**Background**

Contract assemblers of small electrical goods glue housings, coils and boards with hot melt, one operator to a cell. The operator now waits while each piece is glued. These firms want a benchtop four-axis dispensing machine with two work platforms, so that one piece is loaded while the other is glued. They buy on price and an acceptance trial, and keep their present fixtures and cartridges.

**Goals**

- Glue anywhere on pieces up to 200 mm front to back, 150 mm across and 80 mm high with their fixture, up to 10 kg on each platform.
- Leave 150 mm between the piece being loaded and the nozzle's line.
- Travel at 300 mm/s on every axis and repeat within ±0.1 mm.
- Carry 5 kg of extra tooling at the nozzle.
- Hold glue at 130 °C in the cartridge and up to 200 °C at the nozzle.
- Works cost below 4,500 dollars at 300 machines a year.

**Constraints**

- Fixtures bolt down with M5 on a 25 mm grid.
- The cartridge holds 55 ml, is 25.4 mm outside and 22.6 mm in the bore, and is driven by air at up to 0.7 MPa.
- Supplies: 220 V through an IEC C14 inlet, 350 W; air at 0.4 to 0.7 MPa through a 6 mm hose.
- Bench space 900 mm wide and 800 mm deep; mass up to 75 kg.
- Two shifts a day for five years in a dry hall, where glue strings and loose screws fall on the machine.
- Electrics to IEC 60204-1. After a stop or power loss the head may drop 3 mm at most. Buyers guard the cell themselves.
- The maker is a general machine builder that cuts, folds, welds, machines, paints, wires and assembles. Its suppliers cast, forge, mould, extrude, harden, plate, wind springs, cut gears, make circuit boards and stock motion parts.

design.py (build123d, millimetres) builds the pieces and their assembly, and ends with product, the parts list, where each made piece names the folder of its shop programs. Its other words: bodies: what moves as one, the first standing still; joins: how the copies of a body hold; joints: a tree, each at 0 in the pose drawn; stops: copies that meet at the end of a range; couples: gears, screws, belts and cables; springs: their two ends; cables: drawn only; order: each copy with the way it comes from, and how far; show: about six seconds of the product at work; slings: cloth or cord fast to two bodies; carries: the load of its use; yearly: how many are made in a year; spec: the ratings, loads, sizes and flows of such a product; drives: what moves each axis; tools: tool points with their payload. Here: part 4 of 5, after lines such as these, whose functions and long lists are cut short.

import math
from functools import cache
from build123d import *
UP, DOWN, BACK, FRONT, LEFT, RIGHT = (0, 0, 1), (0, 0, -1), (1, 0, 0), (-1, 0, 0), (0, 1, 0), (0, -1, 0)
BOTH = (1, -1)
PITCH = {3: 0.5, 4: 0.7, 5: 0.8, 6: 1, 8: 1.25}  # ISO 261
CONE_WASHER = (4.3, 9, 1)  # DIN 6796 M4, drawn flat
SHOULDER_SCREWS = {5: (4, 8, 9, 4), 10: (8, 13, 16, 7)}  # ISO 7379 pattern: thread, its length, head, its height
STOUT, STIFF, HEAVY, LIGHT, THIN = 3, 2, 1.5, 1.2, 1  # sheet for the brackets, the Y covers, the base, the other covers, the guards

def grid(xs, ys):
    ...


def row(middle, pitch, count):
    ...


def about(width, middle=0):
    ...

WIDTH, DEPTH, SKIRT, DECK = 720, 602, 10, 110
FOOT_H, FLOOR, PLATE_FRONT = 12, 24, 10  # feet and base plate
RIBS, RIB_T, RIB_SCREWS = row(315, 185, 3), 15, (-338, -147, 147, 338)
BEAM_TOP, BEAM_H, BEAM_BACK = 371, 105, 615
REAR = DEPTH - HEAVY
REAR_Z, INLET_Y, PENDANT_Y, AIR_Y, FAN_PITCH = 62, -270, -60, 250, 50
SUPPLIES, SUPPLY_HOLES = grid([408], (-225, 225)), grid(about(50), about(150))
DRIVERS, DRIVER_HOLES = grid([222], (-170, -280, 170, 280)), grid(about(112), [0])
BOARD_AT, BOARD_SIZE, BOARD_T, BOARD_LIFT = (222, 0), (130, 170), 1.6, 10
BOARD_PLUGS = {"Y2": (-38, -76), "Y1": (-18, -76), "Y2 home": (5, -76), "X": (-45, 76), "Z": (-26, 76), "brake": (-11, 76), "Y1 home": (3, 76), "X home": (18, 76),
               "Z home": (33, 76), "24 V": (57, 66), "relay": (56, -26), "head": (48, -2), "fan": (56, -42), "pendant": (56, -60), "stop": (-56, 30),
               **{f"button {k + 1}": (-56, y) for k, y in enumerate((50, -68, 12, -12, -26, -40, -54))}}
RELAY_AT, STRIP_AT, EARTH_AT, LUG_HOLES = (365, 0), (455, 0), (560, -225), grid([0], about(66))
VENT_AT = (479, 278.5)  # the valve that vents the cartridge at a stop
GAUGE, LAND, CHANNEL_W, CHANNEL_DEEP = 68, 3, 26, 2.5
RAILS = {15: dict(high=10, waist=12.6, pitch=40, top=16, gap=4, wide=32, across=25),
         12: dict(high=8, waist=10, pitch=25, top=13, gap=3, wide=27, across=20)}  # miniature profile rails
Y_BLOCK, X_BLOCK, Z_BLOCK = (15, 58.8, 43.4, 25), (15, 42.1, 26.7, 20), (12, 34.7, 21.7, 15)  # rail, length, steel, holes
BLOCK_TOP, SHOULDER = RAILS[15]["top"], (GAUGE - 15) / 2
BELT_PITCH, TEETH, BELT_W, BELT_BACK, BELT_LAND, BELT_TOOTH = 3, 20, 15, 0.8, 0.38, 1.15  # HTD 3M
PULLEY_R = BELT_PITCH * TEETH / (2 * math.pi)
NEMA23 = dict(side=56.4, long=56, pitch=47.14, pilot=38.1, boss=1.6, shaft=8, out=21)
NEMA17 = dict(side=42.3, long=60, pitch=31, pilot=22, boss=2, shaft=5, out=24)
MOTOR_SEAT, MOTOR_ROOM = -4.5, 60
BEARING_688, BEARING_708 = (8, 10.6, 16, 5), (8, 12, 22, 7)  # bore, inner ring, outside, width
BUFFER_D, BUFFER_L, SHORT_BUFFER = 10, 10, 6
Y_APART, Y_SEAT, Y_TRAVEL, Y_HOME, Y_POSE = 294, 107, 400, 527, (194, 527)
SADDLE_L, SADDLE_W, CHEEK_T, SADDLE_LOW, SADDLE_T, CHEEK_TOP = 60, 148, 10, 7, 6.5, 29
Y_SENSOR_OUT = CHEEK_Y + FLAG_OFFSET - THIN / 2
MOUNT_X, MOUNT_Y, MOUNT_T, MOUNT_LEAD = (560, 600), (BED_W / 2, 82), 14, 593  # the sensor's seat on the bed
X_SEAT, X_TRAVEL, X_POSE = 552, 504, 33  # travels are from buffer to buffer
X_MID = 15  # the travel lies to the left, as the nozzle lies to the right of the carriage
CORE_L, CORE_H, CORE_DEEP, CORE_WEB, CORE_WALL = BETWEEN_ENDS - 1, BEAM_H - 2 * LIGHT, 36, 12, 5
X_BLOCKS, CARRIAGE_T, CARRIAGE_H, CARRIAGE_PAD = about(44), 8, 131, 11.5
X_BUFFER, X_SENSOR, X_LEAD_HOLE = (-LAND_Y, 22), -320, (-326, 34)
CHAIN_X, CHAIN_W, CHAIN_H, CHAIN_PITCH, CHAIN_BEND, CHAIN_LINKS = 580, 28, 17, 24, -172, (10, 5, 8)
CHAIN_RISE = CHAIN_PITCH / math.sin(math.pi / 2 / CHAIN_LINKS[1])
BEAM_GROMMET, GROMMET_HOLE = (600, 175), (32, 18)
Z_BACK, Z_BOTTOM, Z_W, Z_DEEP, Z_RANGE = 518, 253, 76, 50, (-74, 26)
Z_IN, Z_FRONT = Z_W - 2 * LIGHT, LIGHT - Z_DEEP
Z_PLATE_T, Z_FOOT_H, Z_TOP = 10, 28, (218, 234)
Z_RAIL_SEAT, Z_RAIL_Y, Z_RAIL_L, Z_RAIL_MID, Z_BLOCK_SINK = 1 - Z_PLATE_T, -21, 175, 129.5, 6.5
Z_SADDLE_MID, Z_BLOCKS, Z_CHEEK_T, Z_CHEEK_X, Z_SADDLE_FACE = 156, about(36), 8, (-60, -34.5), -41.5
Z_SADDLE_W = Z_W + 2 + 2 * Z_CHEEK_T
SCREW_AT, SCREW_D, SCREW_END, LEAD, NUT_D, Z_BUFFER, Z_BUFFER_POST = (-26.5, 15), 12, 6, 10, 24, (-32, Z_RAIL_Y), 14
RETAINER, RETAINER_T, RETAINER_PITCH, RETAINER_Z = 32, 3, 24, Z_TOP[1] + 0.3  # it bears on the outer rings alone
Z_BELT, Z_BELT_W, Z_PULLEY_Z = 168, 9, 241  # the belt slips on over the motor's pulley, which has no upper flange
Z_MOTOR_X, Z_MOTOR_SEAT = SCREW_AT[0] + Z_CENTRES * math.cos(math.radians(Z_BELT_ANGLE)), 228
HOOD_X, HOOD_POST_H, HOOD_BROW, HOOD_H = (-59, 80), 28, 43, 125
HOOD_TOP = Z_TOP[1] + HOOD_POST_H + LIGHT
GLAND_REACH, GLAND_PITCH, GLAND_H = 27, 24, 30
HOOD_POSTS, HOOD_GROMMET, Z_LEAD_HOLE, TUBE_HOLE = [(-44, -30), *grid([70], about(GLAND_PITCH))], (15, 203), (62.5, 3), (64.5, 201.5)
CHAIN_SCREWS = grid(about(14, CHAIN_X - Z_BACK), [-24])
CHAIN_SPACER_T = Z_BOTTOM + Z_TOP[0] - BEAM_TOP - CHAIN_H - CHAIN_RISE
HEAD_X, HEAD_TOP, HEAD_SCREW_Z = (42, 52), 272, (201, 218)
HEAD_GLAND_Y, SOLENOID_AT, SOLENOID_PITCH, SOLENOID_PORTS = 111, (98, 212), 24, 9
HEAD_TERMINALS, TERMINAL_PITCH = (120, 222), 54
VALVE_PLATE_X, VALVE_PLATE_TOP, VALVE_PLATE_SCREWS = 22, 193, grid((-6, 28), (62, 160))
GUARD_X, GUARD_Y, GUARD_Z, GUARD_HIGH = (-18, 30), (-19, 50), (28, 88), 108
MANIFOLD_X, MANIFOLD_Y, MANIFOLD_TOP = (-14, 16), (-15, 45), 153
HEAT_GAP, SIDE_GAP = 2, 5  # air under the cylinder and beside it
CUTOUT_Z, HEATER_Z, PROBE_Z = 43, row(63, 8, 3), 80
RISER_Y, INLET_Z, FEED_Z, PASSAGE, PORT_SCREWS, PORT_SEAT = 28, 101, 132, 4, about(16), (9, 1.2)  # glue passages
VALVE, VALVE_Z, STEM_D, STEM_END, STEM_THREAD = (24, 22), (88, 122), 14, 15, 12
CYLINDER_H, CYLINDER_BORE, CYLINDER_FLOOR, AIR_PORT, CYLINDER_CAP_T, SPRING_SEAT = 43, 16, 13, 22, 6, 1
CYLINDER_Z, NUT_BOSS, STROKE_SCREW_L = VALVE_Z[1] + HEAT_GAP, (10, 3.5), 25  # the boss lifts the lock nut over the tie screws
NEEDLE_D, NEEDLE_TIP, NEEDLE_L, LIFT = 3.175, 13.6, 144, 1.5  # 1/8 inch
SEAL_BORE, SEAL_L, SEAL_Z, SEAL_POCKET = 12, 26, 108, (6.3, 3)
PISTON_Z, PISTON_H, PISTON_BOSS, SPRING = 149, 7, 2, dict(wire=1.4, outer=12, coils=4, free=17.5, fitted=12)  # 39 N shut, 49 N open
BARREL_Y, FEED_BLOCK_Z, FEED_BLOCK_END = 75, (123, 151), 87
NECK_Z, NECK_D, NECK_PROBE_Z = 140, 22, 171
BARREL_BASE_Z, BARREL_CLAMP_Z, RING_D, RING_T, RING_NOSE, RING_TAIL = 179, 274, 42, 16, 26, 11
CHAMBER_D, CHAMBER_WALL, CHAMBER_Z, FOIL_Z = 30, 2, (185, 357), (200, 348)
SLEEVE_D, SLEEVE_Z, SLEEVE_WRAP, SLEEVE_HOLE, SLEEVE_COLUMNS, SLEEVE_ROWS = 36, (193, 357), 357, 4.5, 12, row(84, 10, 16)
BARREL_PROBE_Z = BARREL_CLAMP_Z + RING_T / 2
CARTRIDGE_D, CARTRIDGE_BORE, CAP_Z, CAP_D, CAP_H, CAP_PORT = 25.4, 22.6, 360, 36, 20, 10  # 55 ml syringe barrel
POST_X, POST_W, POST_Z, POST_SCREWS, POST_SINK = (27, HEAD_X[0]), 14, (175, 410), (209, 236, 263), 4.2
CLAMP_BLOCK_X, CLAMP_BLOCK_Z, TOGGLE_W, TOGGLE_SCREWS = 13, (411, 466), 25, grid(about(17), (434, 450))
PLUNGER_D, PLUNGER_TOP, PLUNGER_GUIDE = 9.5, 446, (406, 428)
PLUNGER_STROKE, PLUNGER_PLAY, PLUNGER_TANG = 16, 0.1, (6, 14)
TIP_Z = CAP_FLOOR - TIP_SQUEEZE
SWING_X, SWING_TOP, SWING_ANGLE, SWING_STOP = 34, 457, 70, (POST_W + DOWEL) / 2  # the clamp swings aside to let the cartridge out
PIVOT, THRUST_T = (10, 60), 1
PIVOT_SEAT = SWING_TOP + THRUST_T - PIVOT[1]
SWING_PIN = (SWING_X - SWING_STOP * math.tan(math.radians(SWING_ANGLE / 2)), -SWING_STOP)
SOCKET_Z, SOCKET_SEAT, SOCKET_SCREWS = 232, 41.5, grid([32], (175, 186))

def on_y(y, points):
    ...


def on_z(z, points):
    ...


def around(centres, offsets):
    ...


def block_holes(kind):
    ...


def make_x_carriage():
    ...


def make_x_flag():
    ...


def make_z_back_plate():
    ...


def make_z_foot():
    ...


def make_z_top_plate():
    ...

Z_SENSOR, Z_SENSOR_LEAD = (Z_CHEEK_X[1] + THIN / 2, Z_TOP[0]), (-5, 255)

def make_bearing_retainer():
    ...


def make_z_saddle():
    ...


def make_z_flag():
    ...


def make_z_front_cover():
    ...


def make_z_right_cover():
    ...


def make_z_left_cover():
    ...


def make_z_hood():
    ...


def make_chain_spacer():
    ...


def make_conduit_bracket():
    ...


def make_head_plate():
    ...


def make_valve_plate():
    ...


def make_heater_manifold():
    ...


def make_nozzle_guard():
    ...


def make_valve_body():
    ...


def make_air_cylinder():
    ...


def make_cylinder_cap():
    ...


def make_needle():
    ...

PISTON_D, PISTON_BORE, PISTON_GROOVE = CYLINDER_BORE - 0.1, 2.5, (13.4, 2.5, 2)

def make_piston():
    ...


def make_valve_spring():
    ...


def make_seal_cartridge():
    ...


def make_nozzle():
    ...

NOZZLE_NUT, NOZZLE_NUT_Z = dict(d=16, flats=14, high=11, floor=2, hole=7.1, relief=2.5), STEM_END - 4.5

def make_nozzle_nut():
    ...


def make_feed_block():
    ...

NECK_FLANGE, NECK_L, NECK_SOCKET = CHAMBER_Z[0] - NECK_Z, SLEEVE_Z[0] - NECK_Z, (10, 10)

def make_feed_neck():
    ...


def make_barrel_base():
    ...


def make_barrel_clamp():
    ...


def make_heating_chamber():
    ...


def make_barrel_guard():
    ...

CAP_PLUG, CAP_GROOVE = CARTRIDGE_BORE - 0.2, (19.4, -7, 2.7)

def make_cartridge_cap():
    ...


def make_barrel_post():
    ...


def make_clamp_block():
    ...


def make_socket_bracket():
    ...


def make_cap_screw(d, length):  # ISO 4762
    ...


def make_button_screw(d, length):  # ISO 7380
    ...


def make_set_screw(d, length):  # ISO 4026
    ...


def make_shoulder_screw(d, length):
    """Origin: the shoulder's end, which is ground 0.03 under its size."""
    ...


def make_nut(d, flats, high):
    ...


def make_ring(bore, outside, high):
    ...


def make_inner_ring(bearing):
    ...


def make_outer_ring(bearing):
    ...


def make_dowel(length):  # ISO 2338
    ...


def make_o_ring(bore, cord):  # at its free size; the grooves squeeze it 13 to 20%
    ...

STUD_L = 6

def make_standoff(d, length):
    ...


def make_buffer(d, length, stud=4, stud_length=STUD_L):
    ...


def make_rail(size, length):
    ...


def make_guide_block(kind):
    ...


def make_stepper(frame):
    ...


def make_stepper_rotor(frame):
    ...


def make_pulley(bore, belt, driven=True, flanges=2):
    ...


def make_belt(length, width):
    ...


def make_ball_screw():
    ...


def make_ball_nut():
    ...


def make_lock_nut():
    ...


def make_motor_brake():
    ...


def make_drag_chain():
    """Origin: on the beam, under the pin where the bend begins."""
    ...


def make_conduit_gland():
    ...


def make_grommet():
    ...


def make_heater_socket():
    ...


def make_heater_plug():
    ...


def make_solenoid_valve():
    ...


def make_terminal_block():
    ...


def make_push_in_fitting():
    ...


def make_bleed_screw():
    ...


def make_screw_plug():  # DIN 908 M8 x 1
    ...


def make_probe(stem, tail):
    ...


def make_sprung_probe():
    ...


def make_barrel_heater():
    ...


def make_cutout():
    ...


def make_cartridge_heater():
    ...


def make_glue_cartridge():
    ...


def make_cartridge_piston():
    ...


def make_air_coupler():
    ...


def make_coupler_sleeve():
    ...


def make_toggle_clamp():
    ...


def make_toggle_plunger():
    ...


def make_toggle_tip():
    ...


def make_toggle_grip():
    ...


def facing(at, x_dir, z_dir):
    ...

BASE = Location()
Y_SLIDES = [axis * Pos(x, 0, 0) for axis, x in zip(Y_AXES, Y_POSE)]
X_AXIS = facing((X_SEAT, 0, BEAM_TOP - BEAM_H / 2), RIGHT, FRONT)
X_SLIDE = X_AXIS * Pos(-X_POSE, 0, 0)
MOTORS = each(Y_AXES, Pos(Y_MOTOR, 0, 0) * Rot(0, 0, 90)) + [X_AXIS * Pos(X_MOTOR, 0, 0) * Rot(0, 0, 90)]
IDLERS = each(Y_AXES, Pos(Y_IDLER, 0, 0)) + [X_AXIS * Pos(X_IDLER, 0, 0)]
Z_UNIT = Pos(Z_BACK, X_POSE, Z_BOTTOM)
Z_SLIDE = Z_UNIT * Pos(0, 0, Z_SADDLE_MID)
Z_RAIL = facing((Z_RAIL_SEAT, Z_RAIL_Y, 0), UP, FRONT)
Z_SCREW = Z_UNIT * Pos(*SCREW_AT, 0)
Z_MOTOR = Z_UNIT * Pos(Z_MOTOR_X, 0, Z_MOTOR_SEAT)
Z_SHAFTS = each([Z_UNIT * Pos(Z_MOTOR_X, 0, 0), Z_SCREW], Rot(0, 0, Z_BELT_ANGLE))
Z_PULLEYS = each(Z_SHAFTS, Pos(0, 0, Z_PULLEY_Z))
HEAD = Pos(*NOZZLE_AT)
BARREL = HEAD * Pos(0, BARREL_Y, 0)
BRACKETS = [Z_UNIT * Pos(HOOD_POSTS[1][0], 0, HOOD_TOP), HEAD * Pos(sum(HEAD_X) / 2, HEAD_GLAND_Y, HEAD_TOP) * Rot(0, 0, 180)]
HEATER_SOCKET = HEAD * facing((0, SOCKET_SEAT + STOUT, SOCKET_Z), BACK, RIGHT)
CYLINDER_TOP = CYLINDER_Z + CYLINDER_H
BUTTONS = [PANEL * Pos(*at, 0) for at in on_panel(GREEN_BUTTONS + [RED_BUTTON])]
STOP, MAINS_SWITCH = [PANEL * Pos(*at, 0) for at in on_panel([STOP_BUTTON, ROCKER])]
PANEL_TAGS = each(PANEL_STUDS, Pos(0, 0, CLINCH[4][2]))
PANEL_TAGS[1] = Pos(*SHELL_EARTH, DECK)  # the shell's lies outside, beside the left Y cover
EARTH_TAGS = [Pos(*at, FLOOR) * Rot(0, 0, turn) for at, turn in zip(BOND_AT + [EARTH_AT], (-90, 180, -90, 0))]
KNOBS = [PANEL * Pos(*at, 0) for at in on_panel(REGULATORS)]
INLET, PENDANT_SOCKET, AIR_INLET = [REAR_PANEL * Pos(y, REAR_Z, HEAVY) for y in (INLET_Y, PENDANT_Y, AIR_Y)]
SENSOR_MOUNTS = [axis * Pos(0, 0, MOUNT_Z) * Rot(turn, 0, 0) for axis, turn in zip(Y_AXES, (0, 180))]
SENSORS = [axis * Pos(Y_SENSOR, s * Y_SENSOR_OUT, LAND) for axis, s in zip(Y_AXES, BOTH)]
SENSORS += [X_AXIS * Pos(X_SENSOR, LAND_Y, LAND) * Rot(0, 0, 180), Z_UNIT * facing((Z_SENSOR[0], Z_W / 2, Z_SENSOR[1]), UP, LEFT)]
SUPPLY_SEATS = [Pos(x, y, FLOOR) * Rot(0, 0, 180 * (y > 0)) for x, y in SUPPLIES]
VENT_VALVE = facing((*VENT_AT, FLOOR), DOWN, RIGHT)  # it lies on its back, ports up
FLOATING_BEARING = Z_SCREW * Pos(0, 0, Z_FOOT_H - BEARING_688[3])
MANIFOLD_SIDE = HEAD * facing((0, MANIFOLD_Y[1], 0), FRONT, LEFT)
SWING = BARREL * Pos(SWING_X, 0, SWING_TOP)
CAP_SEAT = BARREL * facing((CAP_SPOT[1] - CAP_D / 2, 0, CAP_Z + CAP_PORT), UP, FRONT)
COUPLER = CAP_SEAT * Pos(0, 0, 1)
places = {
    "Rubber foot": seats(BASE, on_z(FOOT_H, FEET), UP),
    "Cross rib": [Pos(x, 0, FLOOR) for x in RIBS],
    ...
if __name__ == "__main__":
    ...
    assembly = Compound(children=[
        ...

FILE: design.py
        *[place * make_button_screw(3, 6) for place in places["Beam rear screw"]],  # Beam rear screw
        X_SLIDE * make_x_carriage(),  # X carriage-1
        *[place * make_cap_screw(3, 8) for place in places["X carriage screw"]],  # X carriage screw
        X_SLIDE * Pos(0, 0, BLOCK_TOP + CARRIAGE_T) * make_x_flag(),  # X flag-1
        *[place * make_button_screw(3, 6) for place in places["X flag screw"]],  # X flag screw
        Pos(CHAIN_X, CHAIN_BEND, BEAM_TOP) * make_drag_chain(),  # Drag chain-1
        *[place * make_button_screw(3, 8) for place in places["Chain anchor screw"]],  # Chain anchor screw
        *[place * make_grommet() for place in places["Grommet"]],  # Grommet
        Z_UNIT * make_z_back_plate(),  # Z back plate-1
        *[place * make_cap_screw(5, 25) for place in places["Z unit screw"]],  # Z unit screw
        *[place * make_dowel(16) for place in places["Z unit dowel"]],  # Z unit dowel
        Z_UNIT * make_z_foot(),  # Z foot-1
        *[place * make_cap_screw(4, 12) for place in places["Z foot screw"]],  # Z foot screw
        *[place * make_dowel(16) for place in places["Z foot dowel"]],  # Z foot dowel
        *[place * make_dowel(16) for place in places["Z top dowel"]],  # Z top dowel
        Z_UNIT * make_z_top_plate(),  # Z top plate-1
        *[place * make_cap_screw(5, 20) for place in places["Z top screw"]],  # Z top screw
        Z_UNIT * Z_RAIL * Pos(Z_RAIL_MID, 0, 0) * make_rail(12, Z_RAIL_L),  # Z rail-1
        *[place * make_guide_block(Z_BLOCK) for place in places["Z guide block"]],  # Z guide block
        *[place * make_cap_screw(3, 12) for place in places["Z rail screw"]],  # Z rail screw
        Z_SHAFTS[1] * make_ball_screw(),  # Ball screw-1
        Z_SLIDE * Pos(*SCREW_AT, -SADDLE_L / 2) * make_ball_nut(),  # Ball nut-1
        *[place * make_cap_screw(4, 16) for place in places["Ball nut screw"]],  # Ball nut screw
        *[place * make_inner_ring(BEARING_708) for place in places["Fixed bearing inner ring"]],  # Fixed bearing inner ring
        *[place * make_outer_ring(BEARING_708) for place in places["Fixed bearing outer ring"]],  # Fixed bearing outer ring
        Z_SCREW * Pos(0, 0, RETAINER_Z) * make_bearing_retainer(),  # Bearing retainer-1
        *[place * make_cap_screw(3, 8) for place in places["Retainer screw"]],  # Retainer screw
        Z_SCREW * Pos(0, 0, RETAINER_Z) * make_lock_nut(),  # Lock nut-1
        FLOATING_BEARING * make_inner_ring(BEARING_688),  # Floating bearing inner ring-1
        FLOATING_BEARING * make_outer_ring(BEARING_688),  # Floating bearing outer ring-1
        FLOATING_BEARING * Pos(0, 0, -2) * make_ring(12, 15.8, 2),  # Preload spring-1
        Z_MOTOR * make_stepper(NEMA17),  # Z motor-1
        Z_SHAFTS[0] * Pos(0, 0, Z_MOTOR_SEAT) * make_stepper_rotor(NEMA17),  # Z rotor-1
        Z_MOTOR * Pos(0, 0, -NEMA17["long"]) * make_motor_brake(),  # Z brake-1
        *[place * make_cap_screw(3, 10) for place in places["Z motor screw"]],  # Z motor screw
        Z_PULLEYS[0] * make_pulley(NEMA17["shaft"], Z_BELT_W, flanges=1),  # Z motor pulley-1
        Z_PULLEYS[1] * make_pulley(SCREW_END, Z_BELT_W),  # Z screw pulley-1
        *[place * make_set_screw(4, 4) for place in places["Z pulley set screw"]],  # Z pulley set screw
        Z_PULLEYS[1] * Pos(0, 0, 2) * make_belt(Z_BELT, Z_BELT_W),  # Z belt-1
        Z_SLIDE * make_z_saddle(),  # Z saddle-1
        *[place * make_cap_screw(3, 16) for place in places["Z saddle screw"]],  # Z saddle screw
        Z_SLIDE * facing((Z_CHEEK_X[1], (Z_SADDLE_W - Z_CHEEK_T) / 2, 0), LEFT, BACK) * make_z_flag(),  # Z flag-1
        *[place * make_button_screw(3, 6) for place in places["Z flag screw"]],  # Z flag screw
        Z_UNIT * Pos(*Z_BUFFER, Z_FOOT_H) * make_standoff(4, Z_BUFFER_POST),  # Z buffer standoff-1
        Z_UNIT * Pos(*Z_BUFFER, Z_FOOT_H + Z_BUFFER_POST) * make_buffer(BUFFER_D, BUFFER_L),  # Z lower buffer-1
        Z_UNIT * Pos(*Z_BUFFER, Z_TOP[0]) * Rot(180, 0, 0) * make_buffer(BUFFER_D, SHORT_BUFFER),  # Z upper buffer-1
        Z_UNIT * facing((-Z_DEEP, 0, 0), LEFT, BACK) * make_z_front_cover(),  # Z front cover-1
        *[place * make_button_screw(3, 6) for place in places["Z front cover screw"]],  # Z front cover screw
        Z_UNIT * facing((0, -Z_IN / 2, 0), BACK, RIGHT) * make_z_right_cover(),  # Z right cover-1
        Z_UNIT * facing((0, Z_W / 2, 0), BACK, RIGHT) * make_z_left_cover(),  # Z left cover-1
        *[place * make_button_screw(3, 6) for place in places["Z side cover screw"]],  # Z side cover screw
        Z_UNIT * Pos(0, 0, HOOD_TOP - LIGHT) * make_z_hood(),  # Z hood-1
        *[place * make_standoff(3, HOOD_POST_H) for place in places["Hood standoff"]],  # Hood standoff
        Z_UNIT * Pos(*HOOD_POSTS[0], HOOD_TOP) * make_cap_screw(3, 6),  # Hood screw-1
        Z_UNIT * Pos(CHAIN_X - Z_BACK, CHAIN_SCREWS[0][1], Z_TOP[0] - CHAIN_SPACER_T) * make_chain_spacer(),  # Chain spacer-1
        *[place * make_cap_screw(3, 25) for place in places["Chain end screw"]],  # Chain end screw
        *[place * make_nut(3, 5.5, 2.4) for place in places["Chain end nut"]],  # Chain end nut
        *[place * make_conduit_bracket() for place in places["Conduit bracket"]],  # Conduit bracket
        *[place * make_button_screw(3, 8) for place in places["Conduit bracket screw"]],  # Conduit bracket screw
        *[place * make_conduit_gland() for place in places["Conduit gland"]],  # Conduit gland
        *[place * make_nut(25, 30, 5) for place in places["Gland nut"]],  # Gland nut
        HEAD * make_head_plate(),  # Head plate-1
        *[place * make_cap_screw(4, 20) for place in places["Head screw"]],  # Head screw
        *[place * make_cap_screw(4, 16) for place in places["Sunk head screw"]],  # Sunk head screw
        HEAD * make_valve_plate(),  # Valve plate-1
        *[place * make_cap_screw(5, 12) for place in places["Valve plate screw"]],  # Valve plate screw
        HEAD * Pos(HEAD_X[0], *SOLENOID_AT) * make_solenoid_valve(),  # Solenoid valve-1
        *[place * make_cap_screw(3, 20) for place in places["Solenoid screw"]],  # Solenoid screw
        HEAD * Pos(HEAD_X[0], *HEAD_TERMINALS) * make_terminal_block(),  # Head terminal block-1
        *[place * make_cap_screw(3, 8) for place in places["Terminal block screw"]],  # Terminal block screw
        *[place * make_dowel(16) for place in places["Head dowel"]],  # Head dowel
        *[place * make_dowel(20) for place in places["Manifold dowel"]],  # Manifold dowel
        *[place * make_ring(4.3, 10, VALVE_PLATE_X - MANIFOLD_X[1]) for place in places["Thermal spacer"]],  # Thermal spacer
        HEAD * make_heater_manifold(),  # Heater manifold-1
        *[place * make_ring(*CONE_WASHER) for place in places["Manifold washer"]],  # Manifold washer
        *[place * make_cap_screw(4, 40) for place in places["Manifold screw"]],  # Manifold screw
        HEAD * Pos(0, RISER_Y, MANIFOLD_TOP) * make_ring(8.2, 12, 1),  # Riser seal-1
        HEAD * Pos(0, RISER_Y, MANIFOLD_TOP + 1) * make_screw_plug(),  # Riser plug-1
        *[place * make_cartridge_heater() for place in places["Valve heater"]],  # Valve heater
        *[place * make_set_screw(3, 10) for place in places["Heater set screw"]],  # Heater set screw
        MANIFOLD_SIDE * Pos(0, CUTOUT_Z, 0) * make_cutout(),  # Thermal cut-out-1
        MANIFOLD_SIDE * Pos(0, PROBE_Z, 0) * make_probe(6, 10),  # Valve probe-1
        HEAD * facing((GUARD_X[0], 0, 0), LEFT, BACK) * make_nozzle_guard(),  # Nozzle guard-1
        *[place * make_button_screw(3, 6) for place in places["Guard screw"]],  # Guard screw
        HEAD * make_valve_body(),  # Valve body-1
        *[place * make_ring(*CONE_WASHER) for place in places["Valve washer"]],  # Valve washer
        *[place * make_cap_screw(4, 35) for place in places["Valve screw"]],  # Valve screw
        *[place * make_o_ring(6, 1.5) for place in places["Port O-ring"]],  # Port O-ring
        HEAD * make_nozzle(),  # Nozzle-1
        HEAD * Pos(0, 0, NOZZLE_NUT_Z) * make_nozzle_nut(),  # Nozzle nut-1
        HEAD * facing((-VALVE[0] / 2, 0, INLET_Z), UP, FRONT) * make_bleed_screw(),  # Bleed screw-1
        HEAD * Pos(0, 0, SEAL_Z) * make_seal_cartridge(),  # Seal cartridge-1
        *[place * make_o_ring(9.5, 1.5) for place in places["Plug O-ring"]],  # Plug O-ring
        *[place * make_ring(3.2, 6.2, 1) for place in places["Backing ring"]],  # Backing ring
        *[place * make_o_ring(3, 1.8) for place in places["Needle seal"]],  # Needle seal
        HEAD * Pos(0, 0, NEEDLE_TIP) * make_needle(),  # Needle-1
        HEAD * Pos(0, 0, PISTON_Z) * make_piston(),  # Piston-1
        HEAD * Pos(0, 0, PISTON_Z + PISTON_GROOVE[1] + PISTON_GROOVE[2] / 2) * make_o_ring(13, 1.5),  # Piston O-ring-1
        HEAD * Pos(0, 0, PISTON_Z + PISTON_H) * make_valve_spring(),  # Valve spring-1
        *[place * make_ring(3.2, 6, HEAT_GAP) for place in places["Cylinder insulator"]],  # Cylinder insulator
        HEAD * Pos(0, 0, CYLINDER_Z) * make_air_cylinder(),  # Air cylinder-1
        HEAD * Pos(0, 0, CYLINDER_TOP) * make_cylinder_cap(),  # Cylinder cap-1
        *[place * make_cap_screw(3, 55) for place in places["Tie screw"]],  # Tie screw
        HEAD * Pos(0, 0, PISTON_Z + PISTON_H + PISTON_BOSS + LIFT + STROKE_SCREW_L) * make_set_screw(5, STROKE_SCREW_L),  # Stroke screw-1
        HEAD * Pos(0, 0, CYLINDER_TOP + CYLINDER_CAP_T + NUT_BOSS[1]) * make_nut(5, 8, 2.7),  # Stroke lock nut-1
        HEAD * facing((-VALVE[0] / 2, 0, CYLINDER_Z + AIR_PORT), UP, FRONT) * make_push_in_fitting(),  # Air fitting-1
        HEAD * make_feed_block(),  # Feed block-1
        *[place * make_cap_screw(4, 50) for place in places["Feed block screw"]],  # Feed block screw
        BARREL * Pos(0, 0, NECK_Z) * make_feed_neck(),  # Feed neck-1
        BARREL * facing((-NECK_D / 2, 0, NECK_PROBE_Z), UP, FRONT) * make_probe(4, 46),  # Neck probe-1
        BARREL * Pos(0, 0, SLEEVE_Z[0] - NECK_SOCKET[1] + 0.8) * make_o_ring(6, 2),  # Cartridge O-ring-1
        BARREL * make_barrel_post(),  # Barrel post-1
        *[place * make_cap_screw(4, 20) for place in places["Post screw"]],  # Post screw
        BARREL * Pos(0, 0, BARREL_BASE_Z) * make_barrel_base(),  # Barrel base-1
        BARREL * Pos(0, 0, BARREL_CLAMP_Z) * make_barrel_clamp(),  # Barrel clamp-1
        *[place * make_cap_screw(4, 20) for place in places["Barrel holder screw"]],  # Barrel holder screw
        BARREL * facing((-CHAMBER_D / 2 - 10, 0, BARREL_BASE_Z + 10), UP, FRONT) * make_set_screw(4, 10),  # Chamber set screw-1
        BARREL * Pos(0, 0, CHAMBER_Z[0]) * make_heating_chamber(),  # Heating chamber-1
        BARREL * make_barrel_heater(),  # Barrel heater-1
        BARREL * Pos(0, 0, FOIL_Z[1] + 1.25) * make_o_ring(30, 2.5),  # Guard spacer ring-1
        BARREL * Pos(0, 0, SLEEVE_Z[0]) * make_barrel_guard(),  # Barrel guard-1
        BARREL * facing((-RING_NOSE, 0, BARREL_PROBE_Z), UP, FRONT) * make_sprung_probe(),  # Barrel probe-1
        BARREL * Pos(0, 0, SLEEVE_Z[0]) * make_glue_cartridge(),  # Glue cartridge-1
        BARREL * Pos(0, 0, SLEEVE_Z[0] + 125) * make_cartridge_piston(),  # Cartridge piston-1
        BARREL * Pos(0, 0, CAP_Z) * make_cartridge_cap(),  # Cartridge cap-1
        BARREL * Pos(0, 0, CAP_Z + CAP_GROOVE[1] + CAP_GROOVE[2] / 2) * make_o_ring(19, 2),  # Cap O-ring-1
        CAP_SEAT * make_ring(10.2, 13.5, 1),  # Coupler seal-1
        COUPLER * make_air_coupler(),  # Air coupler-1
        COUPLER * make_coupler_sleeve(),  # Coupler sleeve-1
        BARREL * make_clamp_block(),  # Clamp block-1
        BARREL * Pos(SWING_X, 0, PIVOT_SEAT) * make_shoulder_screw(*PIVOT),  # Clamp block screw-1
        SWING * make_ring(10.2, 16, THRUST_T),  # Clamp thrust washer-1
        BARREL * Pos(SWING_X, 0, POST_Z[1]) * make_ring(10.2, POST_W, CLAMP_BLOCK_Z[0] - POST_Z[1]),  # Clamp wave washer-1
        BARREL * Pos(*SWING_PIN, CLAMP_BLOCK_Z[0] - 7) * make_dowel(16),  # Clamp block pin-1
        BARREL * make_toggle_clamp(),  # Toggle clamp-1
        BARREL * make_toggle_grip(),  # Toggle grip-1
        BARREL * make_toggle_plunger(),  # Toggle plunger-1
        BARREL * Pos(0, 0, TIP_Z) * make_toggle_tip(),  # Toggle tip-1
        *[place * make_cap_screw(4, 12) for place in places["Toggle clamp screw"]],  # Toggle clamp screw
        HEAD * facing((0, SOCKET_SEAT + STOUT, 0), BACK, RIGHT) * make_socket_bracket(),  # Socket bracket-1
        *[place * make_button_screw(3, 8) for place in places["Socket bracket screw"]],  # Socket bracket screw
        HEATER_SOCKET * make_heater_socket(),  # Heater socket-1
        HEATER_SOCKET * Pos(0, 0, STOUT) * make_nut(12, 15, 2.5),  # Heater socket nut-1
        HEATER_SOCKET * make_heater_plug(),  # Heater plug-1
    ])


# ================================================================ cables and air tubes
BEND = 3.3  # radius, in diameters


def spot(frame, at=(0, 0, 0)):
    return [round(v, 3) for v in (frame * Pos(*at)).position]


def cable(d, finish, *way):
    """A way of corners, each rounded (a fourth number is its radius); a body's name holds for the corners after it."""
    corners, body = [], "frame"
    for item in way:
        if isinstance(item, str):
            body = item
        else:
            corners.append((body, Vector(*item[:3]), item[3] if len(item) > 3 else BEND * d))
    legs = [(b[1] - a[1]).normalized() for a, b in zip(corners, corners[1:])]
    through = [(*corners[0][:2], legs[0])]
    for (body, at, radius), before, after in zip(corners[1:], legs, legs[1:]):
        reach = radius * math.tan(math.radians(before.get_angle(after)) / 2)
        for point, leg in ((at - before * reach, before), (at + after * reach, after)):
            if (point - through[-1][1]).dot(leg) > 1:
                through.append((body, point, leg))
    through.append((*corners[-1][:2], legs[-1]))
    return {"d": d, "finish": finish, "through": [[body, [round(v, 2) for v in at], [round(v, 4) for v in leg]] for body, at, leg in through]}


def rise(at, level, *points):
    """Up from a terminal to a level, and on through points at that level."""
    return [at, *on_z(level, [at[:2], *points])]


def drop(level, *points):
    return rise(points[-1], level, *points[-2::-1])[::-1]


def hop(start, level, *points):
    return rise(start, level) + drop(level, *points)


def plug(name, aside=0):
    x, y = around([BOARD_AT], [BOARD_PLUGS[name]])[0]
    return x, y + aside, FLOOR + BOARD_LIFT + BOARD_T


def driver(axis, terminal):
    x, y = DRIVERS[("Y1", "Y2", "Z", "X").index(axis)]
    return x + {"signal": -30, "brake": -10, "power": 10, "link": 20, "motor": 36}[terminal], y - math.copysign(32.5, y), FLOOR + 24


def relay(x, y):
    return RELAY_AT[0] + x, RELAY_AT[1] + y, FLOOR + 22


def strip(x, way):
    return STRIP_AT[0] + x, row(STRIP_AT[1], 9, 6)[way], FLOOR + 12

def supply_terminal(k, x, lead=30):
    return [spot(SUPPLY_SEATS[k], (x * BOTH[k], 105 + out, 14)) for out in (0, lead)]


def tag_lead(tag, lead=30):
    return [spot(tag, (0, -out, 2.5)) for out in (14, lead)]


def behind(frame, depth, lead, x=0, y=0):
    return [spot(frame, (x, y, -depth - out)) for out in (0, lead)]


# name: x in the upright's channel, z where it goes into the beam, z and y in the base
DUCT_LANES = {"head": (550.6, 336, 84, 292), "Z motor": (557, 329.5, 77, 285), "X motor": (562.7, 323.5, 70, 279), "cartridge air": (567.4, 318.5, 59, 274),
              "valve air": (571.6, 314, 59, 269), "Z home": (575.3, 310, 64, 265), "X home": (578.6, 306.5, 64, 261)}
# name: offsets in the drag chain (sideways, outward) and in the beam's grommet (x, y)
CHAIN_LANES = {"head": (-7.3, -1, -3.6, 3), "Z motor": (7.7, -1, 3.8, 3), "cartridge air": (2.5, -2.5, 2.2, -7), "valve air": (-1.7, -2.5, -2.2, -7), "Z home": (0.5, 1.8, 0, 9)}
DUCT_Y, BEAM_LANE = WIDTH / 2 - 3.7, 604
CHAIN_LOW = BEAM_TOP + CHAIN_H / 2


def up_the_upright(name, lane=BEAM_LANE):
    x, top, low, y = DUCT_LANES[name]
    return [(x, y, low), (x, DUCT_Y, low), (x, DUCT_Y, top), (lane, DUCT_Y, top)]


def to_the_hood(name, start, *points):
    """From a terminal in the base through the upright, the beam and the drag chain."""
    (side, out, x, y), (_, top, low, _) = CHAIN_LANES[name], DUCT_LANES[name]
    x, y, z, radius = BEAM_GROMMET[0] + x, BEAM_GROMMET[1] + y, CHAIN_LOW - out, CHAIN_RISE / 2 + out
    beam = [(BEAM_LANE, 300, top), (x, y, top), (x, y, z), (x, 135, z), (CHAIN_X + side, 100, z)]
    bend = [(CHAIN_X + side, CHAIN_BEND + 1 - radius, height, radius) for height in (z, z + 2 * radius)]
    return rise(start, low, *points) + up_the_upright(name) + beam + [bend[0], "carriage", bend[1]]


def in_hood(name, y):
    side, out = CHAIN_LANES[name][:2]
    return CHAIN_X + side, y, CHAIN_LOW + CHAIN_RISE + out


def conduit(y=0):
    """The arch from the hood's gland to the head's."""
    (x0, y0, _), (x1, y1, _) = [spot(bracket, (GLAND_REACH, 0, 0)) for bracket in BRACKETS]
    return [(x0, y0 + y, 689, 128), "head", (392, 128 + y, 689, 90), (x1, y1 + y, 524, 90)]


def gland(k, z, y=0):
    x, middle, top = spot(BRACKETS[k], (GLAND_REACH, 0, 0))
    return x, middle + y, top + z


def head_terminal(z, lead=14):
    return [spot(HEAD, (HEAD_X[0] - 14 - out, HEAD_TERMINALS[0], HEAD_TERMINALS[1] + z)) for out in (0, lead)]


def on_head(*points):
    return [spot(HEAD, at) for at in points]


def solenoid_port(k, lead):
    return on_head(*[(HEAD_X[0] - 20 - out, SOLENOID_AT[0], about(SOLENOID_PORTS, SOLENOID_AT[1])[k]) for out in (0, lead)])


POWER, SIGNAL, EARTH, TUBE = "black rubber", "grey plastic", "#9ab52c plastic", "black plastic"
HOT, PAIR = "black silicone", ("red plastic", "black plastic")
INLET_BACK = DEPTH - 35
VENT_OUT, VENT_IN = [spot(VENT_VALVE, (-20, 0, z)) for z in about(SOLENOID_PORTS)]
MOTOR_LEADS = [spot(motor, (0, NEMA23["side"] / 2 + 1.5, MOTOR_SEAT + 6.5 - NEMA23["long"])) for motor in MOTORS]
Z_MOTOR_LEADS = spot(Z_MOTOR, (6, NEMA17["side"] / 2 + 3.1, 6.5 - NEMA17["long"]))
SENSOR_LEADS = [spot(sensor, at) for sensor, at in zip(SENSORS, [(11, 0, 2.2), (11, 0, 2.2), (6, -6.5, 2.2), (11, 0, 2.2)])]
EARTH_WAY = spot(SENSOR_MOUNTS[0], (MOUNT_LEAD - 1.5, Y_SENSOR_OUT + 2.5, 0))[:2]

cables = [
    # mains and earth
    cable(5, POWER, (INLET_BACK, INLET_Y, 66), (545, INLET_Y, 66), (518, -306, 82), (105, -306, 82), *behind(MAINS_SWITCH, 22, 25, y=7)[::-1]),
    cable(5, POWER, *behind(MAINS_SWITCH, 22, 45, y=-7), (95, -72, 84), *drop(84, (STRIP_AT[0] - 6, -72), strip(-6, 1))),
    cable(5, POWER, *rise(strip(6, 0), 60, (461, -60)), *supply_terminal(0, 34, 22)[::-1]),
    cable(5, POWER, *rise(strip(6, 2), 60, (461, 60)), *supply_terminal(1, 34, 22)[::-1]),
    cable(2.5, EARTH, (INLET_BACK, INLET_Y, 52), (548, INLET_Y, 52), (EARTH_AT[0], -262, FLOOR + 2.5), (EARTH_AT[0], EARTH_AT[1] - 14, FLOOR + 2.5)),
    cable(2.5, EARTH, *hop((EARTH_AT[0], EARTH_AT[1] - 11, FLOOR + 4), 68, (478, EARTH_AT[1] - 11), (478, 22.5), strip(0, 5))),
    cable(2.5, EARTH, *tag_lead(PANEL_TAGS[0], 34), *tag_lead(EARTH_TAGS[0])[::-1]),
    cable(2.5, EARTH, *tag_lead(PANEL_TAGS[1], 18), (*EARTH_WAY, DECK + 9), (*EARTH_WAY, 45), *tag_lead(EARTH_TAGS[1])[::-1]),
    cable(2.5, EARTH, *tag_lead(PANEL_TAGS[2]), spot(EARTH_TAGS[2], (0, -30, 21)), *tag_lead(EARTH_TAGS[2])[::-1]),
    # 48 V through the stop relay to the drivers, 24 V to the board
    cable(4, POWER, *supply_terminal(0, -34, 40), *drop(66, (374, -55), relay(9, -21))),
    cable(4, POWER, *hop(relay(-9, -21), 68, (298, -21), (298, -115), driver("Y1", "power"))),
    cable(4, POWER, *hop(relay(-9, 21), 70, (298, 21), (298, 115), driver("Z", "power"))),
    cable(4, POWER, *hop(driver("Y1", "link"), 63, driver("Y2", "power"))),
    cable(4, POWER, *hop(driver("Z", "link"), 63, driver("X", "power"))),
    cable(5, POWER, *supply_terminal(1, -34, 60), *drop(60, (335, 66), plug("24 V"))),
    cable(3, SIGNAL, *hop(plug("relay"), 60, (330, -26), (340, 36), (374, 36), relay(9, 21))),
    cable(3, SIGNAL, *hop(relay(0, 24), 66, (RELAY_AT[0], 90), (VENT_AT[0], 110), spot(VENT_VALVE, (-14, 0, 28)))),
    # step, direction, enable and the ready contact
    *[cable(3, SIGNAL, *hop(plug(axis), level, driver(axis, "signal"))) for axis, level in (("Y1", 60), ("Y2", 66), ("Z", 60), ("X", 66))],
    # motors and the brake
    cable(5, POWER, *rise(driver("Y1", "motor"), 75, (285, -45), (410, -45), (440, 74), (520, 74)), (516, MOTOR_LEADS[0][1], 53), MOTOR_LEADS[0]),
    cable(5, POWER, *rise(driver("Y2", "motor"), 75, (520, -247.5)), (516, MOTOR_LEADS[1][1], 53), MOTOR_LEADS[1]),
    cable(5, POWER, *rise(driver("X", "motor"), 70, (295, 279)), *up_the_upright("X motor"), (BEAM_LANE, 300, 323.5), (609, 250, MOTOR_LEADS[2][2]), MOTOR_LEADS[2]),
    cable(6, POWER, *to_the_hood("Z motor", driver("Z", "motor"), (275, 285)), in_hood("Z motor", 36), (587, 59, 416), Z_MOTOR_LEADS),
    cable(3, SIGNAL, *hop(plug("brake"), 64, driver("Z", "brake"))),
    cable(2, SIGNAL, "carriage", *[spot(Z_MOTOR, at) for at in ((-6, 22.6, -53.5), (-18, 26, -53.5), (-12, 32, -76), (-7, 18.8, -76))]),
    # home sensors
    *[cable(3, POWER, (x, y, z), (x + 10.5, y, z + 1.5, 9), (x + 10, y, 100), *drop(72, (x + 10, s * 230), (335, s * 230), (335, s * 78), (262, s * 60), plug(name)))
      for (x, y, z), s, name in zip(SENSOR_LEADS, BOTH, ("Y1 home", "Y2 home"))],
    cable(3, POWER, *rise(plug("X home"), 64, (288, 110), (288, 261)), *up_the_upright("X home", 597), (597, 326, 306.5), (597, 326, 338),
          *[spot(X_AXIS, (X_LEAD_HOLE[0], X_LEAD_HOLE[1] + y, z)) for y, z in ((-3.5, -CORE_DEEP - 2), (2.5, LAND + 2.2))], SENSOR_LEADS[2]),
    cable(3, POWER, *to_the_hood("Z home", plug("Z home"), (292, 105), (292, 265)), in_hood("Z home", X_POSE + Z_LEAD_HOLE[1]),
          *[spot(Z_UNIT, at) for at in [(*Z_LEAD_HOLE, 259), *on_y(12, [Z_SENSOR_LEAD]), *on_y(54, [Z_SENSOR_LEAD]), (Z_SENSOR[0], 46, 251)]], SENSOR_LEADS[3]),
    # buttons, stop button, fan, pendant
    *[cable(3, SIGNAL, *behind(button, 28, 22 + 4 * k), *drop(54 + 3 * k, (108, plug(f"button {k + 1}")[1]), plug(f"button {k + 1}"))) for k, button in enumerate(BUTTONS)],
    cable(3, SIGNAL, *behind(STOP, 30, 20), *drop(52, (108, plug("stop")[1]), plug("stop"))),
    *[cable(1.5, core, *rise(plug("fan", pin), z, (330, -52), (REAR - 15, -52), (REAR - 15, -30))) for core, pin, z in zip(PAIR, about(2.5), about(4, 54))],
    cable(4, SIGNAL, *rise(plug("pendant"), REAR_Z), spot(PENDANT_SOCKET, (0, 0, -12))),
    # air to the regulators, and on to the cartridge (in PTFE, as its cap is hot) and the valve
    *[cable(4, TUBE, (DEPTH - 12, y, REAR_Z), (575, y, REAR_Z), (530, y, 88), (112, y, 88), *behind(knob, 44, 24, x=10)[::-1]) for knob, y in zip(KNOBS, about(-6, AIR_Y))],
    cable(4, TUBE, *behind(KNOBS[0], 44, 20, x=-10), (100, 300, 62), (330, 300, 62), *drop(59, (380, 274), VENT_IN)),
    cable(4, TUBE, *to_the_hood("cartridge air", VENT_OUT), in_hood("cartridge air", 108),
          (468, 112, 474), "head", (512, 106, 572), (425, 145, 518, 40), (302, 76, 553), spot(COUPLER, (0, 0, 87)), spot(COUPLER, (0, 0, 72))),
    cable(4, TUBE, *behind(KNOBS[1], 44, 50, x=-10), (106, 295, 62), (328, 295, 62), *to_the_hood("valve air", (378, 269, 0))[1:], in_hood("valve air", 47),
          (630, 47, 454.7), (634, 62, 338), (662, 5, 338), (630, 20, 466), gland(0, -24, -3), *conduit(-3), gland(1, -16, -3), (400, 112, 452), *solenoid_port(1, 24)[::-1]),
    # PTFE tube to the hot cylinder
    cable(4, TUBE, "head", *solenoid_port(0, 32), (396, 112, 492), (333, 72, 408, 50), (314, 38, 355, 25), (352, 5, 355, 25), spot(HEAD, (-VALVE[0] / 2 - 16.7, 0, CYLINDER_Z + AIR_PORT))),
    # the head's cable in its conduit, and the leads from its terminal block
    cable(6.5, POWER, *to_the_hood("head", plug("head"), (342, -2), (342, 292)), in_hood("head", 53), (632, 53, 456.2), (634, 68, 332), (662, 11, 332), (630, 26, 466),
          gland(0, -24, 3), *conduit(3), gland(1, -14, 3), head_terminal(20)[0]),
    cable(25, TUBE, "carriage", gland(0, 12), *conduit(), gland(1, 12)),
    *[cable(1.5, core, "head", *head_terminal(z - 228, 9), *on_head((19, SOLENOID_AT[0] + 4, z), (28, SOLENOID_AT[0] + 4, z))) for core, z in zip(PAIR, about(2, 240))],
    cable(3, HOT, "head", spot(HEATER_SOCKET, (0, 0, 37)), *on_head((0, -4, 232), (18, -30, 227), (5, -30, 192), (-28, -9, 188), (-30, 36, 165), (-24, 12, 140), (-24, 48, 121),
                                                                    (-24, 90, 128), (0, 122, 165)), *head_terminal(-20)[::-1]),
    *[cable(1.6, HOT, "head", spot(HEATER_SOCKET, (0, z, -5)), spot(BARREL, (0, -CHAMBER_D / 2 - 1, SOCKET_Z + z))) for z in about(2)],
    cable(2, HOT, "head", *head_terminal(-16), *on_head((14, 116, 170), (28, 92, 110), (28, 70, CUTOUT_Z), (4.5, 70, CUTOUT_Z), (4.5, 62, CUTOUT_Z))),
    *[cable(1.6, HOT, "head", *on_head((-4.5, 62, CUTOUT_Z), (-4.5, 69, CUTOUT_Z), (-1.3, 69, z), (-1.3, 47, z))) for z in HEATER_Z],
    *[cable(1.6, HOT, "head", *head_terminal(-12, 17), *on_head((12, 113, 170), (28, 88, 110), (28, 62, z), (1.3, 62, z), (1.3, 47, z))) for z in HEATER_Z],
    cable(2.5, HOT, "head", *head_terminal(-8, 20), *on_head((10, 110, 170), (24, 90, 110), (24, 70, PROBE_Z), (0, 70, PROBE_Z), (0, 61, PROBE_Z))),
    cable(2.5, HOT, "head", *head_terminal(-2, 16), *on_head((2, 102, 211), (-46, 80, 183), (-50, BARREL_Y, NECK_PROBE_Z + 3))),
    cable(2.5, HOT, "head", *head_terminal(4, 30), *on_head((-8, 112, 262), (-36, 96, BARREL_PROBE_Z), (-36, BARREL_Y + 3, BARREL_PROBE_Z))),
]


# ================================================================ product
ALU, EXTRUSION, SHEET, STAINLESS_SHEET = "aluminium 6061-T6", "aluminium 6063-T6", "steel DC01", "stainless steel 304"
PLATE, STAINLESS, BRASS, LAMINATE = "mild steel S235", "stainless steel 303", "brass C360", "phenolic laminate"
WHITE, GREY, BLACK, BLACK_ANODISED, GOLD = "#e6e8ea paint", "#c4c2c2 paint", "#2a2b2e paint", "#2c2d30 anodised", "#c98a2b anodised"
RED = "#c8372a plastic"
BUTTON = "momentary push button, 16 mm, square bezel, 24 V 3 A"
EMERGENCY_STOP = "emergency stop button 16 mm with a guard, twist release, 2 NC, 24 V 3 A"
SWITCH = "mains rocker switch, two poles, 250 V 10 A"
REGULATOR = "panel air regulator, 0.05 to 0.7 MPa, 4 mm push-in ports"
MOTOR = "two-phase stepper motor, 57 mm frame (NEMA 23), 56 long, 1.2 N m, 2.8 A"
BRAKE_MOTOR = "NEMA 17 stepper motor 42 x 60, 0.65 N m, 2.1 A, with a 24 V spring brake of 0.5 N m"
BALL_SCREW = "ball screw and nut 12 x 10, thread 192 long, 3.9 kN"
THRUST_BEARING = "angular contact ball bearing 708, 8 x 22 x 7"
CARTRIDGE = "hot-melt glue cartridge, 55 ml"
QUICK_COUPLER = "3/2 hand slide valve whose sleeve shuts off and vents, FKM seals, 150 C, G1/8 to a 4 mm compression end"
IDLER = f"toothed idler pulley HTD 3M, {TEETH} teeth, for a belt {BELT_W} wide, with two ball bearings and their spacer, bore 5"
TOGGLE = f"push-pull toggle clamp, 450 N, stroke {PLUNGER_STROKE}, adjustable spindle with a bonded FKM tip of 70 Shore A"


def made(folder, material, finish, **more):
    return dict(folder=folder, material=material, finish=finish, **more)


def bought(name, material, finish, grams, threads=None):
    return dict(bought=name, material=material, finish=finish, grams=grams, **({"threads": threads} if threads else {}))


def thread(male, d, at, way, length, pitch=None):
    return {"male": male, "d": d, "pitch": pitch or PITCH[d], "from": list(at), "to": [a + w * length for a, w in zip(at, way)]}


def tappings(d, points, way, depth):
    return [thread(False, d, at, way, depth) for at in points]


def stud(d, length=STUD_L):
    return thread(True, d, (0, 0, 0), DOWN, length)


def standoff(d, length, grams):
    return bought(f"male-female hexagon standoff M{d} x {length} + {STUD_L}", "brass", "nickel", grams, [stud(d), thread(False, d, (0, 0, length), DOWN, 8)])


def buffer(length):
    return bought(f"rubber buffer {BUFFER_D} x {length} with an M4 stud", "rubber", "black rubber", 4, [stud(4)])


def panel_nut(d, pitch, high):
    return bought(f"panel nut M{d} x {pitch}", "brass", "nickel", 2, [thread(False, d, (0, 0, 0), UP, high, pitch)])


def supply(rating):
    return bought(f"switching power supply in a vented case, {rating}", "aluminium", "aluminium", 660, tappings(4, on_z(0, SUPPLY_HOLES), UP, 5.5))


def pulley(bore, width, form=""):
    return bought(f"timing pulley HTD 3M, {TEETH} teeth, for a belt {width} wide, bore {bore}{form}", "aluminium", "aluminium", width - 3,
                  [thread(False, 4, (PULLEY_R - BELT_LAND, 0, width / 2 + 2), FRONT, PULLEY_R - BELT_LAND - bore / 2)])


def belt(length, width):
    name = f"timing belt round-tooth 3 mm (HTD 3M), {width} wide, endless, {length} long, {length // BELT_PITCH} teeth"
    return dict(bought(name, "rubber", "black rubber", round(0.0022 * length * width)), flexible=True)


def rail(size, length):
    return bought(f"profile rail, miniature {size}, {length} long", "bearing steel", "ground steel", round(length * {15: 1.06, 12: 0.65}[size]))


def guide_block(kind, rating, grams):
    holes = on_z(RAILS[kind[0]]["top"], block_holes(kind))
    return bought(f"ball carriage for a profile rail, miniature {kind[0]}, {rating}", "bearing steel", "ground steel", grams, tappings(3, holes, DOWN, 4))


def shoulder_screw(d, length, grams):
    size, long = SHOULDER_SCREWS[d][:2]
    return bought(f"shoulder screw {d} x {length}, M{size}, 12.9", "alloy steel 12.9", "blackened steel", grams, [thread(True, size, (0, 0, -2), DOWN, long - 2)])


def cone_washer():
    return bought("conical spring washer DIN 6796 M4, 4.3 x 9, 1.3 free, 1 flat", "stainless spring steel", "stainless steel", 0.4)


def probe(stem, tail, finish):
    return bought(f"PT1000 temperature sensor, M4 x {stem}, 250 C", "stainless steel", finish, round(3 + tail / 6), [stud(4, stem)])


def copies(*names, part=0, of=1):
    """The copies of these pieces, or one of several equal shares of each."""
    counts = [(name, len(places.get(name, [BASE])) // of) for name in names]
    return [f"{name}-{part * n + k + 1}" for name, n in counts for k in range(n)]


def hinge(name, on, frame):
    return dict(name=name, type="hinge", on=on, moves=name, at=spot(frame), axis=[round(v) for v in frame.z_axis.direction])


def slide(name, on, moves, frame, axis, travel):
    return dict(name=name, type="slide", on=on, moves=moves, at=spot(frame), axis=list(axis), range=list(travel))


BELT_AXES, BELTS = ("Y1", "Y2", "X"), ("Y belt-1", "Y belt-2", "X belt-1")
Y_RANGES = [(Y_HOME - Y_TRAVEL - x, Y_HOME - x) for x in Y_POSE]
X_RANGE = about(X_TRAVEL, X_MID - X_POSE)
BELT_CLAMP = ("Belt jaw", "Belt backing", "Belt clamp screw", "Belt jaw screw")

bodies = {"frame": ["Base plate-1"]}
for k, side in enumerate(("left platform", "right platform")):
    bodies[side] = copies("Platform", "Platform screw", "Platform dowel", "Y saddle", "Y saddle screw", "Y guide block", "Y flag", "Y flag screw", part=k, of=2)
    bodies[side] += copies(*BELT_CLAMP, part=k, of=3)
for k, axis in enumerate(BELT_AXES):
    bodies[f"{axis} motor"] = copies("Stepper rotor", "Drive pulley", "Pulley set screw", part=k, of=3)
    bodies[f"{axis} idler"] = copies("Idler wheel", part=k, of=3)
bodies["carriage"] = (
    copies("X carriage", "X carriage screw", "X guide block", "X flag", "X flag screw", "Z back plate", "Z unit screw", "Z unit dowel", "Z foot", "Z foot screw",
           "Z top plate", "Z top screw", "Z rail", "Z rail screw", "Fixed bearing outer ring", "Floating bearing outer ring", "Bearing retainer", "Retainer screw",
           "Z motor", "Z brake", "Z motor screw", "Z belt", "Z buffer standoff", "Z lower buffer", "Z upper buffer", "Z front cover", "Z front cover screw", "Z right cover",
           "Z left cover", "Z side cover screw", "Z hood", "Hood standoff", "Hood screw", "Chain spacer", "Chain end screw", "Chain end nut", "Preload spring",
           "Z foot dowel", "Z top dowel")
    + copies(*BELT_CLAMP, part=2, of=3) + copies("Home sensor", "Sensor screw", part=3, of=4) + copies("Lead grommet") + ["Grommet-2"]
    + copies("Conduit bracket", "Conduit bracket screw", "Conduit gland", "Gland nut", of=2))
bodies["Z screw"] = copies("Ball screw", "Lock nut", "Fixed bearing inner ring", "Floating bearing inner ring", "Z screw pulley") + ["Z pulley set screw-2"]
bodies["Z motor"] = copies("Z rotor", "Z motor pulley") + ["Z pulley set screw-1"]
bodies["head"] = (
    copies("Z saddle", "Z saddle screw", "Z guide block", "Ball nut", "Ball nut screw", "Z flag", "Z flag screw", "Head plate", "Head screw", "Sunk head screw",
           "Valve plate", "Valve plate screw", "Solenoid valve", "Solenoid screw", "Thermal spacer", "Heater manifold", "Manifold screw", "Riser seal", "Riser plug",
           "Valve heater", "Heater set screw", "Thermal cut-out", "Valve probe", "Nozzle guard", "Guard screw", "Valve body", "Valve screw", "Port O-ring",
           "Nozzle", "Nozzle nut", "Bleed screw", "Seal cartridge", "Plug O-ring", "Backing ring", "Needle seal", "Valve spring", "Air cylinder", "Cylinder cap",
           "Tie screw", "Stroke screw", "Stroke lock nut", "Air fitting", "Feed block", "Feed block screw", "Feed neck", "Neck probe", "Cartridge O-ring",
           "Barrel post", "Post screw", "Barrel base", "Barrel clamp", "Barrel holder screw", "Chamber set screw", "Heating chamber", "Barrel heater",
           "Guard spacer ring", "Barrel guard", "Barrel probe", "Glue cartridge", "Cartridge piston", "Cartridge cap", "Cap O-ring", "Air coupler",
           "Coupler sleeve", "Coupler seal", "Clamp block screw", "Clamp thrust washer", "Clamp wave washer", "Head dowel", "Manifold dowel", "Manifold washer",
           "Valve washer", "Cylinder insulator", "Socket bracket", "Socket bracket screw", "Heater socket", "Heater socket nut", "Heater plug",
           "Head terminal block", "Terminal block screw")
    + copies("Conduit bracket", "Conduit bracket screw", "Conduit gland", "Gland nut", part=1, of=2))
bodies["clamp"] = copies("Clamp block", "Clamp block pin", "Toggle clamp", "Toggle grip", "Toggle clamp screw")
bodies["plunger"] = copies("Toggle plunger", "Toggle tip")
bodies["needle"] = copies("Needle", "Piston", "Piston O-ring")

# Air lifts the needle (77 N at 0.4 MPa) and the spring shuts it. With the toggle open, the clamp swings by hand against its wave washer (0.3 N m).
# The nozzle reaches from y = -265 to 239. The lower Z buffer meets before it reaches a Y cover; over a platform the controller ends Z 9 mm early.
joints = [slide("Y1", "frame", "left platform", Y_SLIDES[0], BACK, Y_RANGES[0]), slide("Y2", "frame", "right platform", Y_SLIDES[1], BACK, Y_RANGES[1]),
          slide("X", "frame", "carriage", X_SLIDE, LEFT, X_RANGE), slide("Z", "carriage", "head", Z_SLIDE * Z_RAIL, UP, Z_RANGE),
          slide("needle", "head", "needle", HEAD * Pos(0, 0, PISTON_Z), UP, (0, LIFT)),
          hinge("Z screw", "carriage", Z_PULLEYS[1]), hinge("Z motor", "carriage", Z_PULLEYS[0]),
          dict(slide("plunger", "clamp", "plunger", BARREL * Pos(0, 0, PLUNGER_GUIDE[0]), UP, (0, PLUNGER_STROKE)), holds_by=["Toggle clamp-1", "Toggle plunger-1"]),
          dict(hinge("clamp", "head", SWING), range=[0, SWING_ANGLE], after={"plunger": PLUNGER_STROKE}, holds_by=["Clamp wave washer-1", "Clamp block-1"])]
couples = [{"follows": "Z screw", "drive": "Z", "ratio": -360 / LEAD, "between": ["Ball screw-1", "Ball nut-1"], "unit": True},
           {"follows": "Z motor", "drive": "Z screw", "between": ["Z motor pulley-1", "Z screw pulley-1"], "belt": "Z belt-1"}]
for k, axis in enumerate(BELT_AXES):
    joints += [hinge(f"{axis} motor", "frame", MOTORS[k]), hinge(f"{axis} idler", "frame", IDLERS[k])]
    ratio = 360 / (TEETH * BELT_PITCH) * (1 if axis == "X" else -1)
    couples += [{"follows": f"{axis} motor", "drive": axis, "ratio": ratio, "between": [f"Drive pulley-{k + 1}", f"Belt jaw-{k + 1}"], "belt": BELTS[k]},
                {"follows": f"{axis} idler", "drive": f"{axis} motor", "between": [f"Idler wheel-{k + 1}", f"Drive pulley-{k + 1}"], "belt": BELTS[k]}]

stops = [{"joint": "needle", "at": 0, "between": ["Needle-1", "Nozzle-1"]}, {"joint": "needle", "at": LIFT, "between": ["Piston-1", "Stroke screw-1"]}]
stops += [{"joint": "plunger", "at": 0, "between": ["Toggle tip-1", "Cartridge cap-1"]},
          {"joint": "plunger", "at": PLUNGER_STROKE, "between": ["Toggle plunger-1", "Toggle clamp-1"]}]
stops += [{"joint": "clamp", "at": at, "between": ["Clamp block pin-1", "Barrel post-1"]} for at in (0, SWING_ANGLE)]
stops += [{"joint": f"Y{k + 1}", "at": Y_RANGES[k][end], "between": [f"Y saddle-{k + 1}", f"Y buffer-{k + 1 + 2 * end}"]} for k, end in grid(range(2), range(2))]
stops += [{"joint": "X", "at": at, "between": ["X carriage-1", f"X buffer-{k}"]} for at, k in zip(X_RANGE, (2, 1))]
stops += [{"joint": "Z", "at": at, "between": ["Z saddle-1", f"Z {end} buffer-1"]} for at, end in zip(Z_RANGE, ("lower", "upper"))]


def joined(how, name, *hosts):
    """Each equal share of a piece's copies is joined to one of the hosts."""
    return [[copy, host, how] for k, host in enumerate(hosts) for copy in copies(name, part=k, of=len(hosts))]


UPRIGHTS = ("Left upright-1", "Right upright-1")
joins = (joined("press", "Upright dowel", *UPRIGHTS) + joined("press", "Bridge dowel", *UPRIGHTS) + joined("press", "Platform dowel", *copies("Y saddle"))
         + joined("press", "Z unit dowel", "X carriage-1") + joined("press", "Clamp block pin", "Clamp block-1")
         + joined("press", "Frame dowel", *copies("Cross rib", "Upright foot")) + joined("press", "Y bed dowel", *["Cross rib-3", "Cross rib-1"] * 2)
         + joined("press", "Core dowel", "Idler end plate-1", "Motor end plate-1") + joined("press", "Z foot dowel", "Z foot-1") + joined("press", "Z top dowel", "Z back plate-1")
         + joined("press", "Head dowel", "Head plate-1") + joined("press", "Manifold dowel", "Valve plate-1") + joined("press", "Floating bearing inner ring", "Ball screw-1")
         + joined("press", "Inlet clinch nut", "Rear panel-1")
         + joined("press", "Panel earth nut", "Control panel-1", "Base shell-1", "Rear panel-1") + joined("press", "Needle", "Piston-1")
         + joined("snap", "Mains switch", "Control panel-1") + joined("snap", "Grommet", "Beam rear cover-1", "Z hood-1")
         + joined("snap", "Lead grommet", "Z left cover-1") + joined("snap", "Lead bush", *copies("Y sensor mount"))
         + joined("press", "Regulator knob", *copies("Air regulator")) + joined("glue", "Barrel heater", "Heating chamber-1"))


# ---------------------------------------------------------------- order of assembly
def put(way, travel, *names, part=0, of=1):
    """One step for each name: a group, a copy, or a share of a piece's copies."""
    lots = [[name] if name[0] == "@" or name.rpartition("-")[2].isdigit() else copies(*name.split(" + "), part=part, of=of) for name in names]
    return [{"put": lot, "from": list(way), "travel": travel} if way else {"put": lot} for lot in lots]


def first(name, **share):
    return put(None, 0, name, **share)


def from_both(way, travel, *names):
    """The first half of the copies comes from this way, the rest from the opposite one."""
    return [step for name in names for step in put(way, travel, name, of=2) + put([-v for v in way], travel, name, part=1, of=2)]


def numbered(way, travel, name, *numbers):
    return [{"put": [f"{name}-{n}" for n in numbers], "from": list(way), "travel": travel}]


def group(name, way, travel, steps):
    return [{"group": name, "steps": steps}] + put(way, travel, "@" + name)


def belt_drive(k, out, inward, along):
    """Motor, pulley, idler, belt and belt clamp of one axis. out: away from the rail seat; along: toward the motor."""
    share, away, beside = dict(part=k, of=3), [-v for v in along], Vector(out).cross(Vector(along))
    wheel = (first("Idler wheel + Idler hub", **share) + [{"put": [BELTS[k]], "in_place": "threaded"}] + put(away, 40, "Idler fork", **share)
             + put(inward, 35, "Idler pin", **share))
    return (put(inward, 40, "Stepper motor + Stepper rotor", **share) + put(inward, 70, "Motor screw", **share) + put(out, 30, "Drive pulley", **share)
            + put(away, 12, "Pulley set screw", **share) + group(f"{BELT_AXES[k]} idler and belt", out, 40, wheel)
            + put(out, 35, "Fork wave washer", "Fork lock screw", "Belt jaw", **share) + put(beside, 10, "Belt backing", "Belt clamp screw", **share))


def y_module(k):
    share = dict(part=k, of=2)
    saddle = first("Y saddle", **share) + put(UP, 20, "Platform dowel", **share) + put(BACK, 20, "Y flag", "Y flag screw", **share)
    bed = (first("Y bed", **share) + put(UP, 30, "Y rail", "Y rail screw", **share) + belt_drive(k, UP, DOWN, BACK) + put(BACK, 460, "Y guide block", **share)
           + put((LEFT, RIGHT)[k], 45, "Y sensor mount", "Sensor mount screw", **share) + put(UP, 25, "Home sensor", "Sensor screw", part=k, of=4)
           + put(DOWN, 20, "Lead bush", **share))
    front = first("Y front block", **share) + put(BACK, 20, "Y buffer standoff", "Y buffer", part=k, of=4)
    rear = first("Y rear block", **share) + put(FRONT, 20, "Y buffer standoff", "Y buffer", part=k + 2, of=4)
    name = BELT_AXES[k]
    parked = {block: [sum(RIBS[1:]) / 2 - Y_POSE[k], 0, 0] for block in copies("Y guide block", **share)}
    below_deck = group(f"{name} bed", UP, 120, bed) + [dict(put(UP, 40, "Y bed screw", **share)[0], aside=parked)]
    above_deck = (group(f"{name} front block", UP, 40, front) + group(f"{name} rear block", UP, 40, rear) + put(UP, 40, "End block screw", **share)
                  + put(FRONT, 30, "Tension screw", part=k, of=3) + group(f"{name} saddle", UP, 50, saddle) + put(UP, 20, "Belt jaw screw", part=k, of=3)
                  + put(UP, 30, "Y saddle screw", "Y cover", **share)
                  + put(LEFT, 15, f"Y cover screw-{k + 1}") + put(RIGHT, 15, f"Y cover screw-{k + 3}") + numbered(BACK, 15, "Y cover screw", 2 * k + 5, 2 * k + 6))
    return below_deck + above_deck
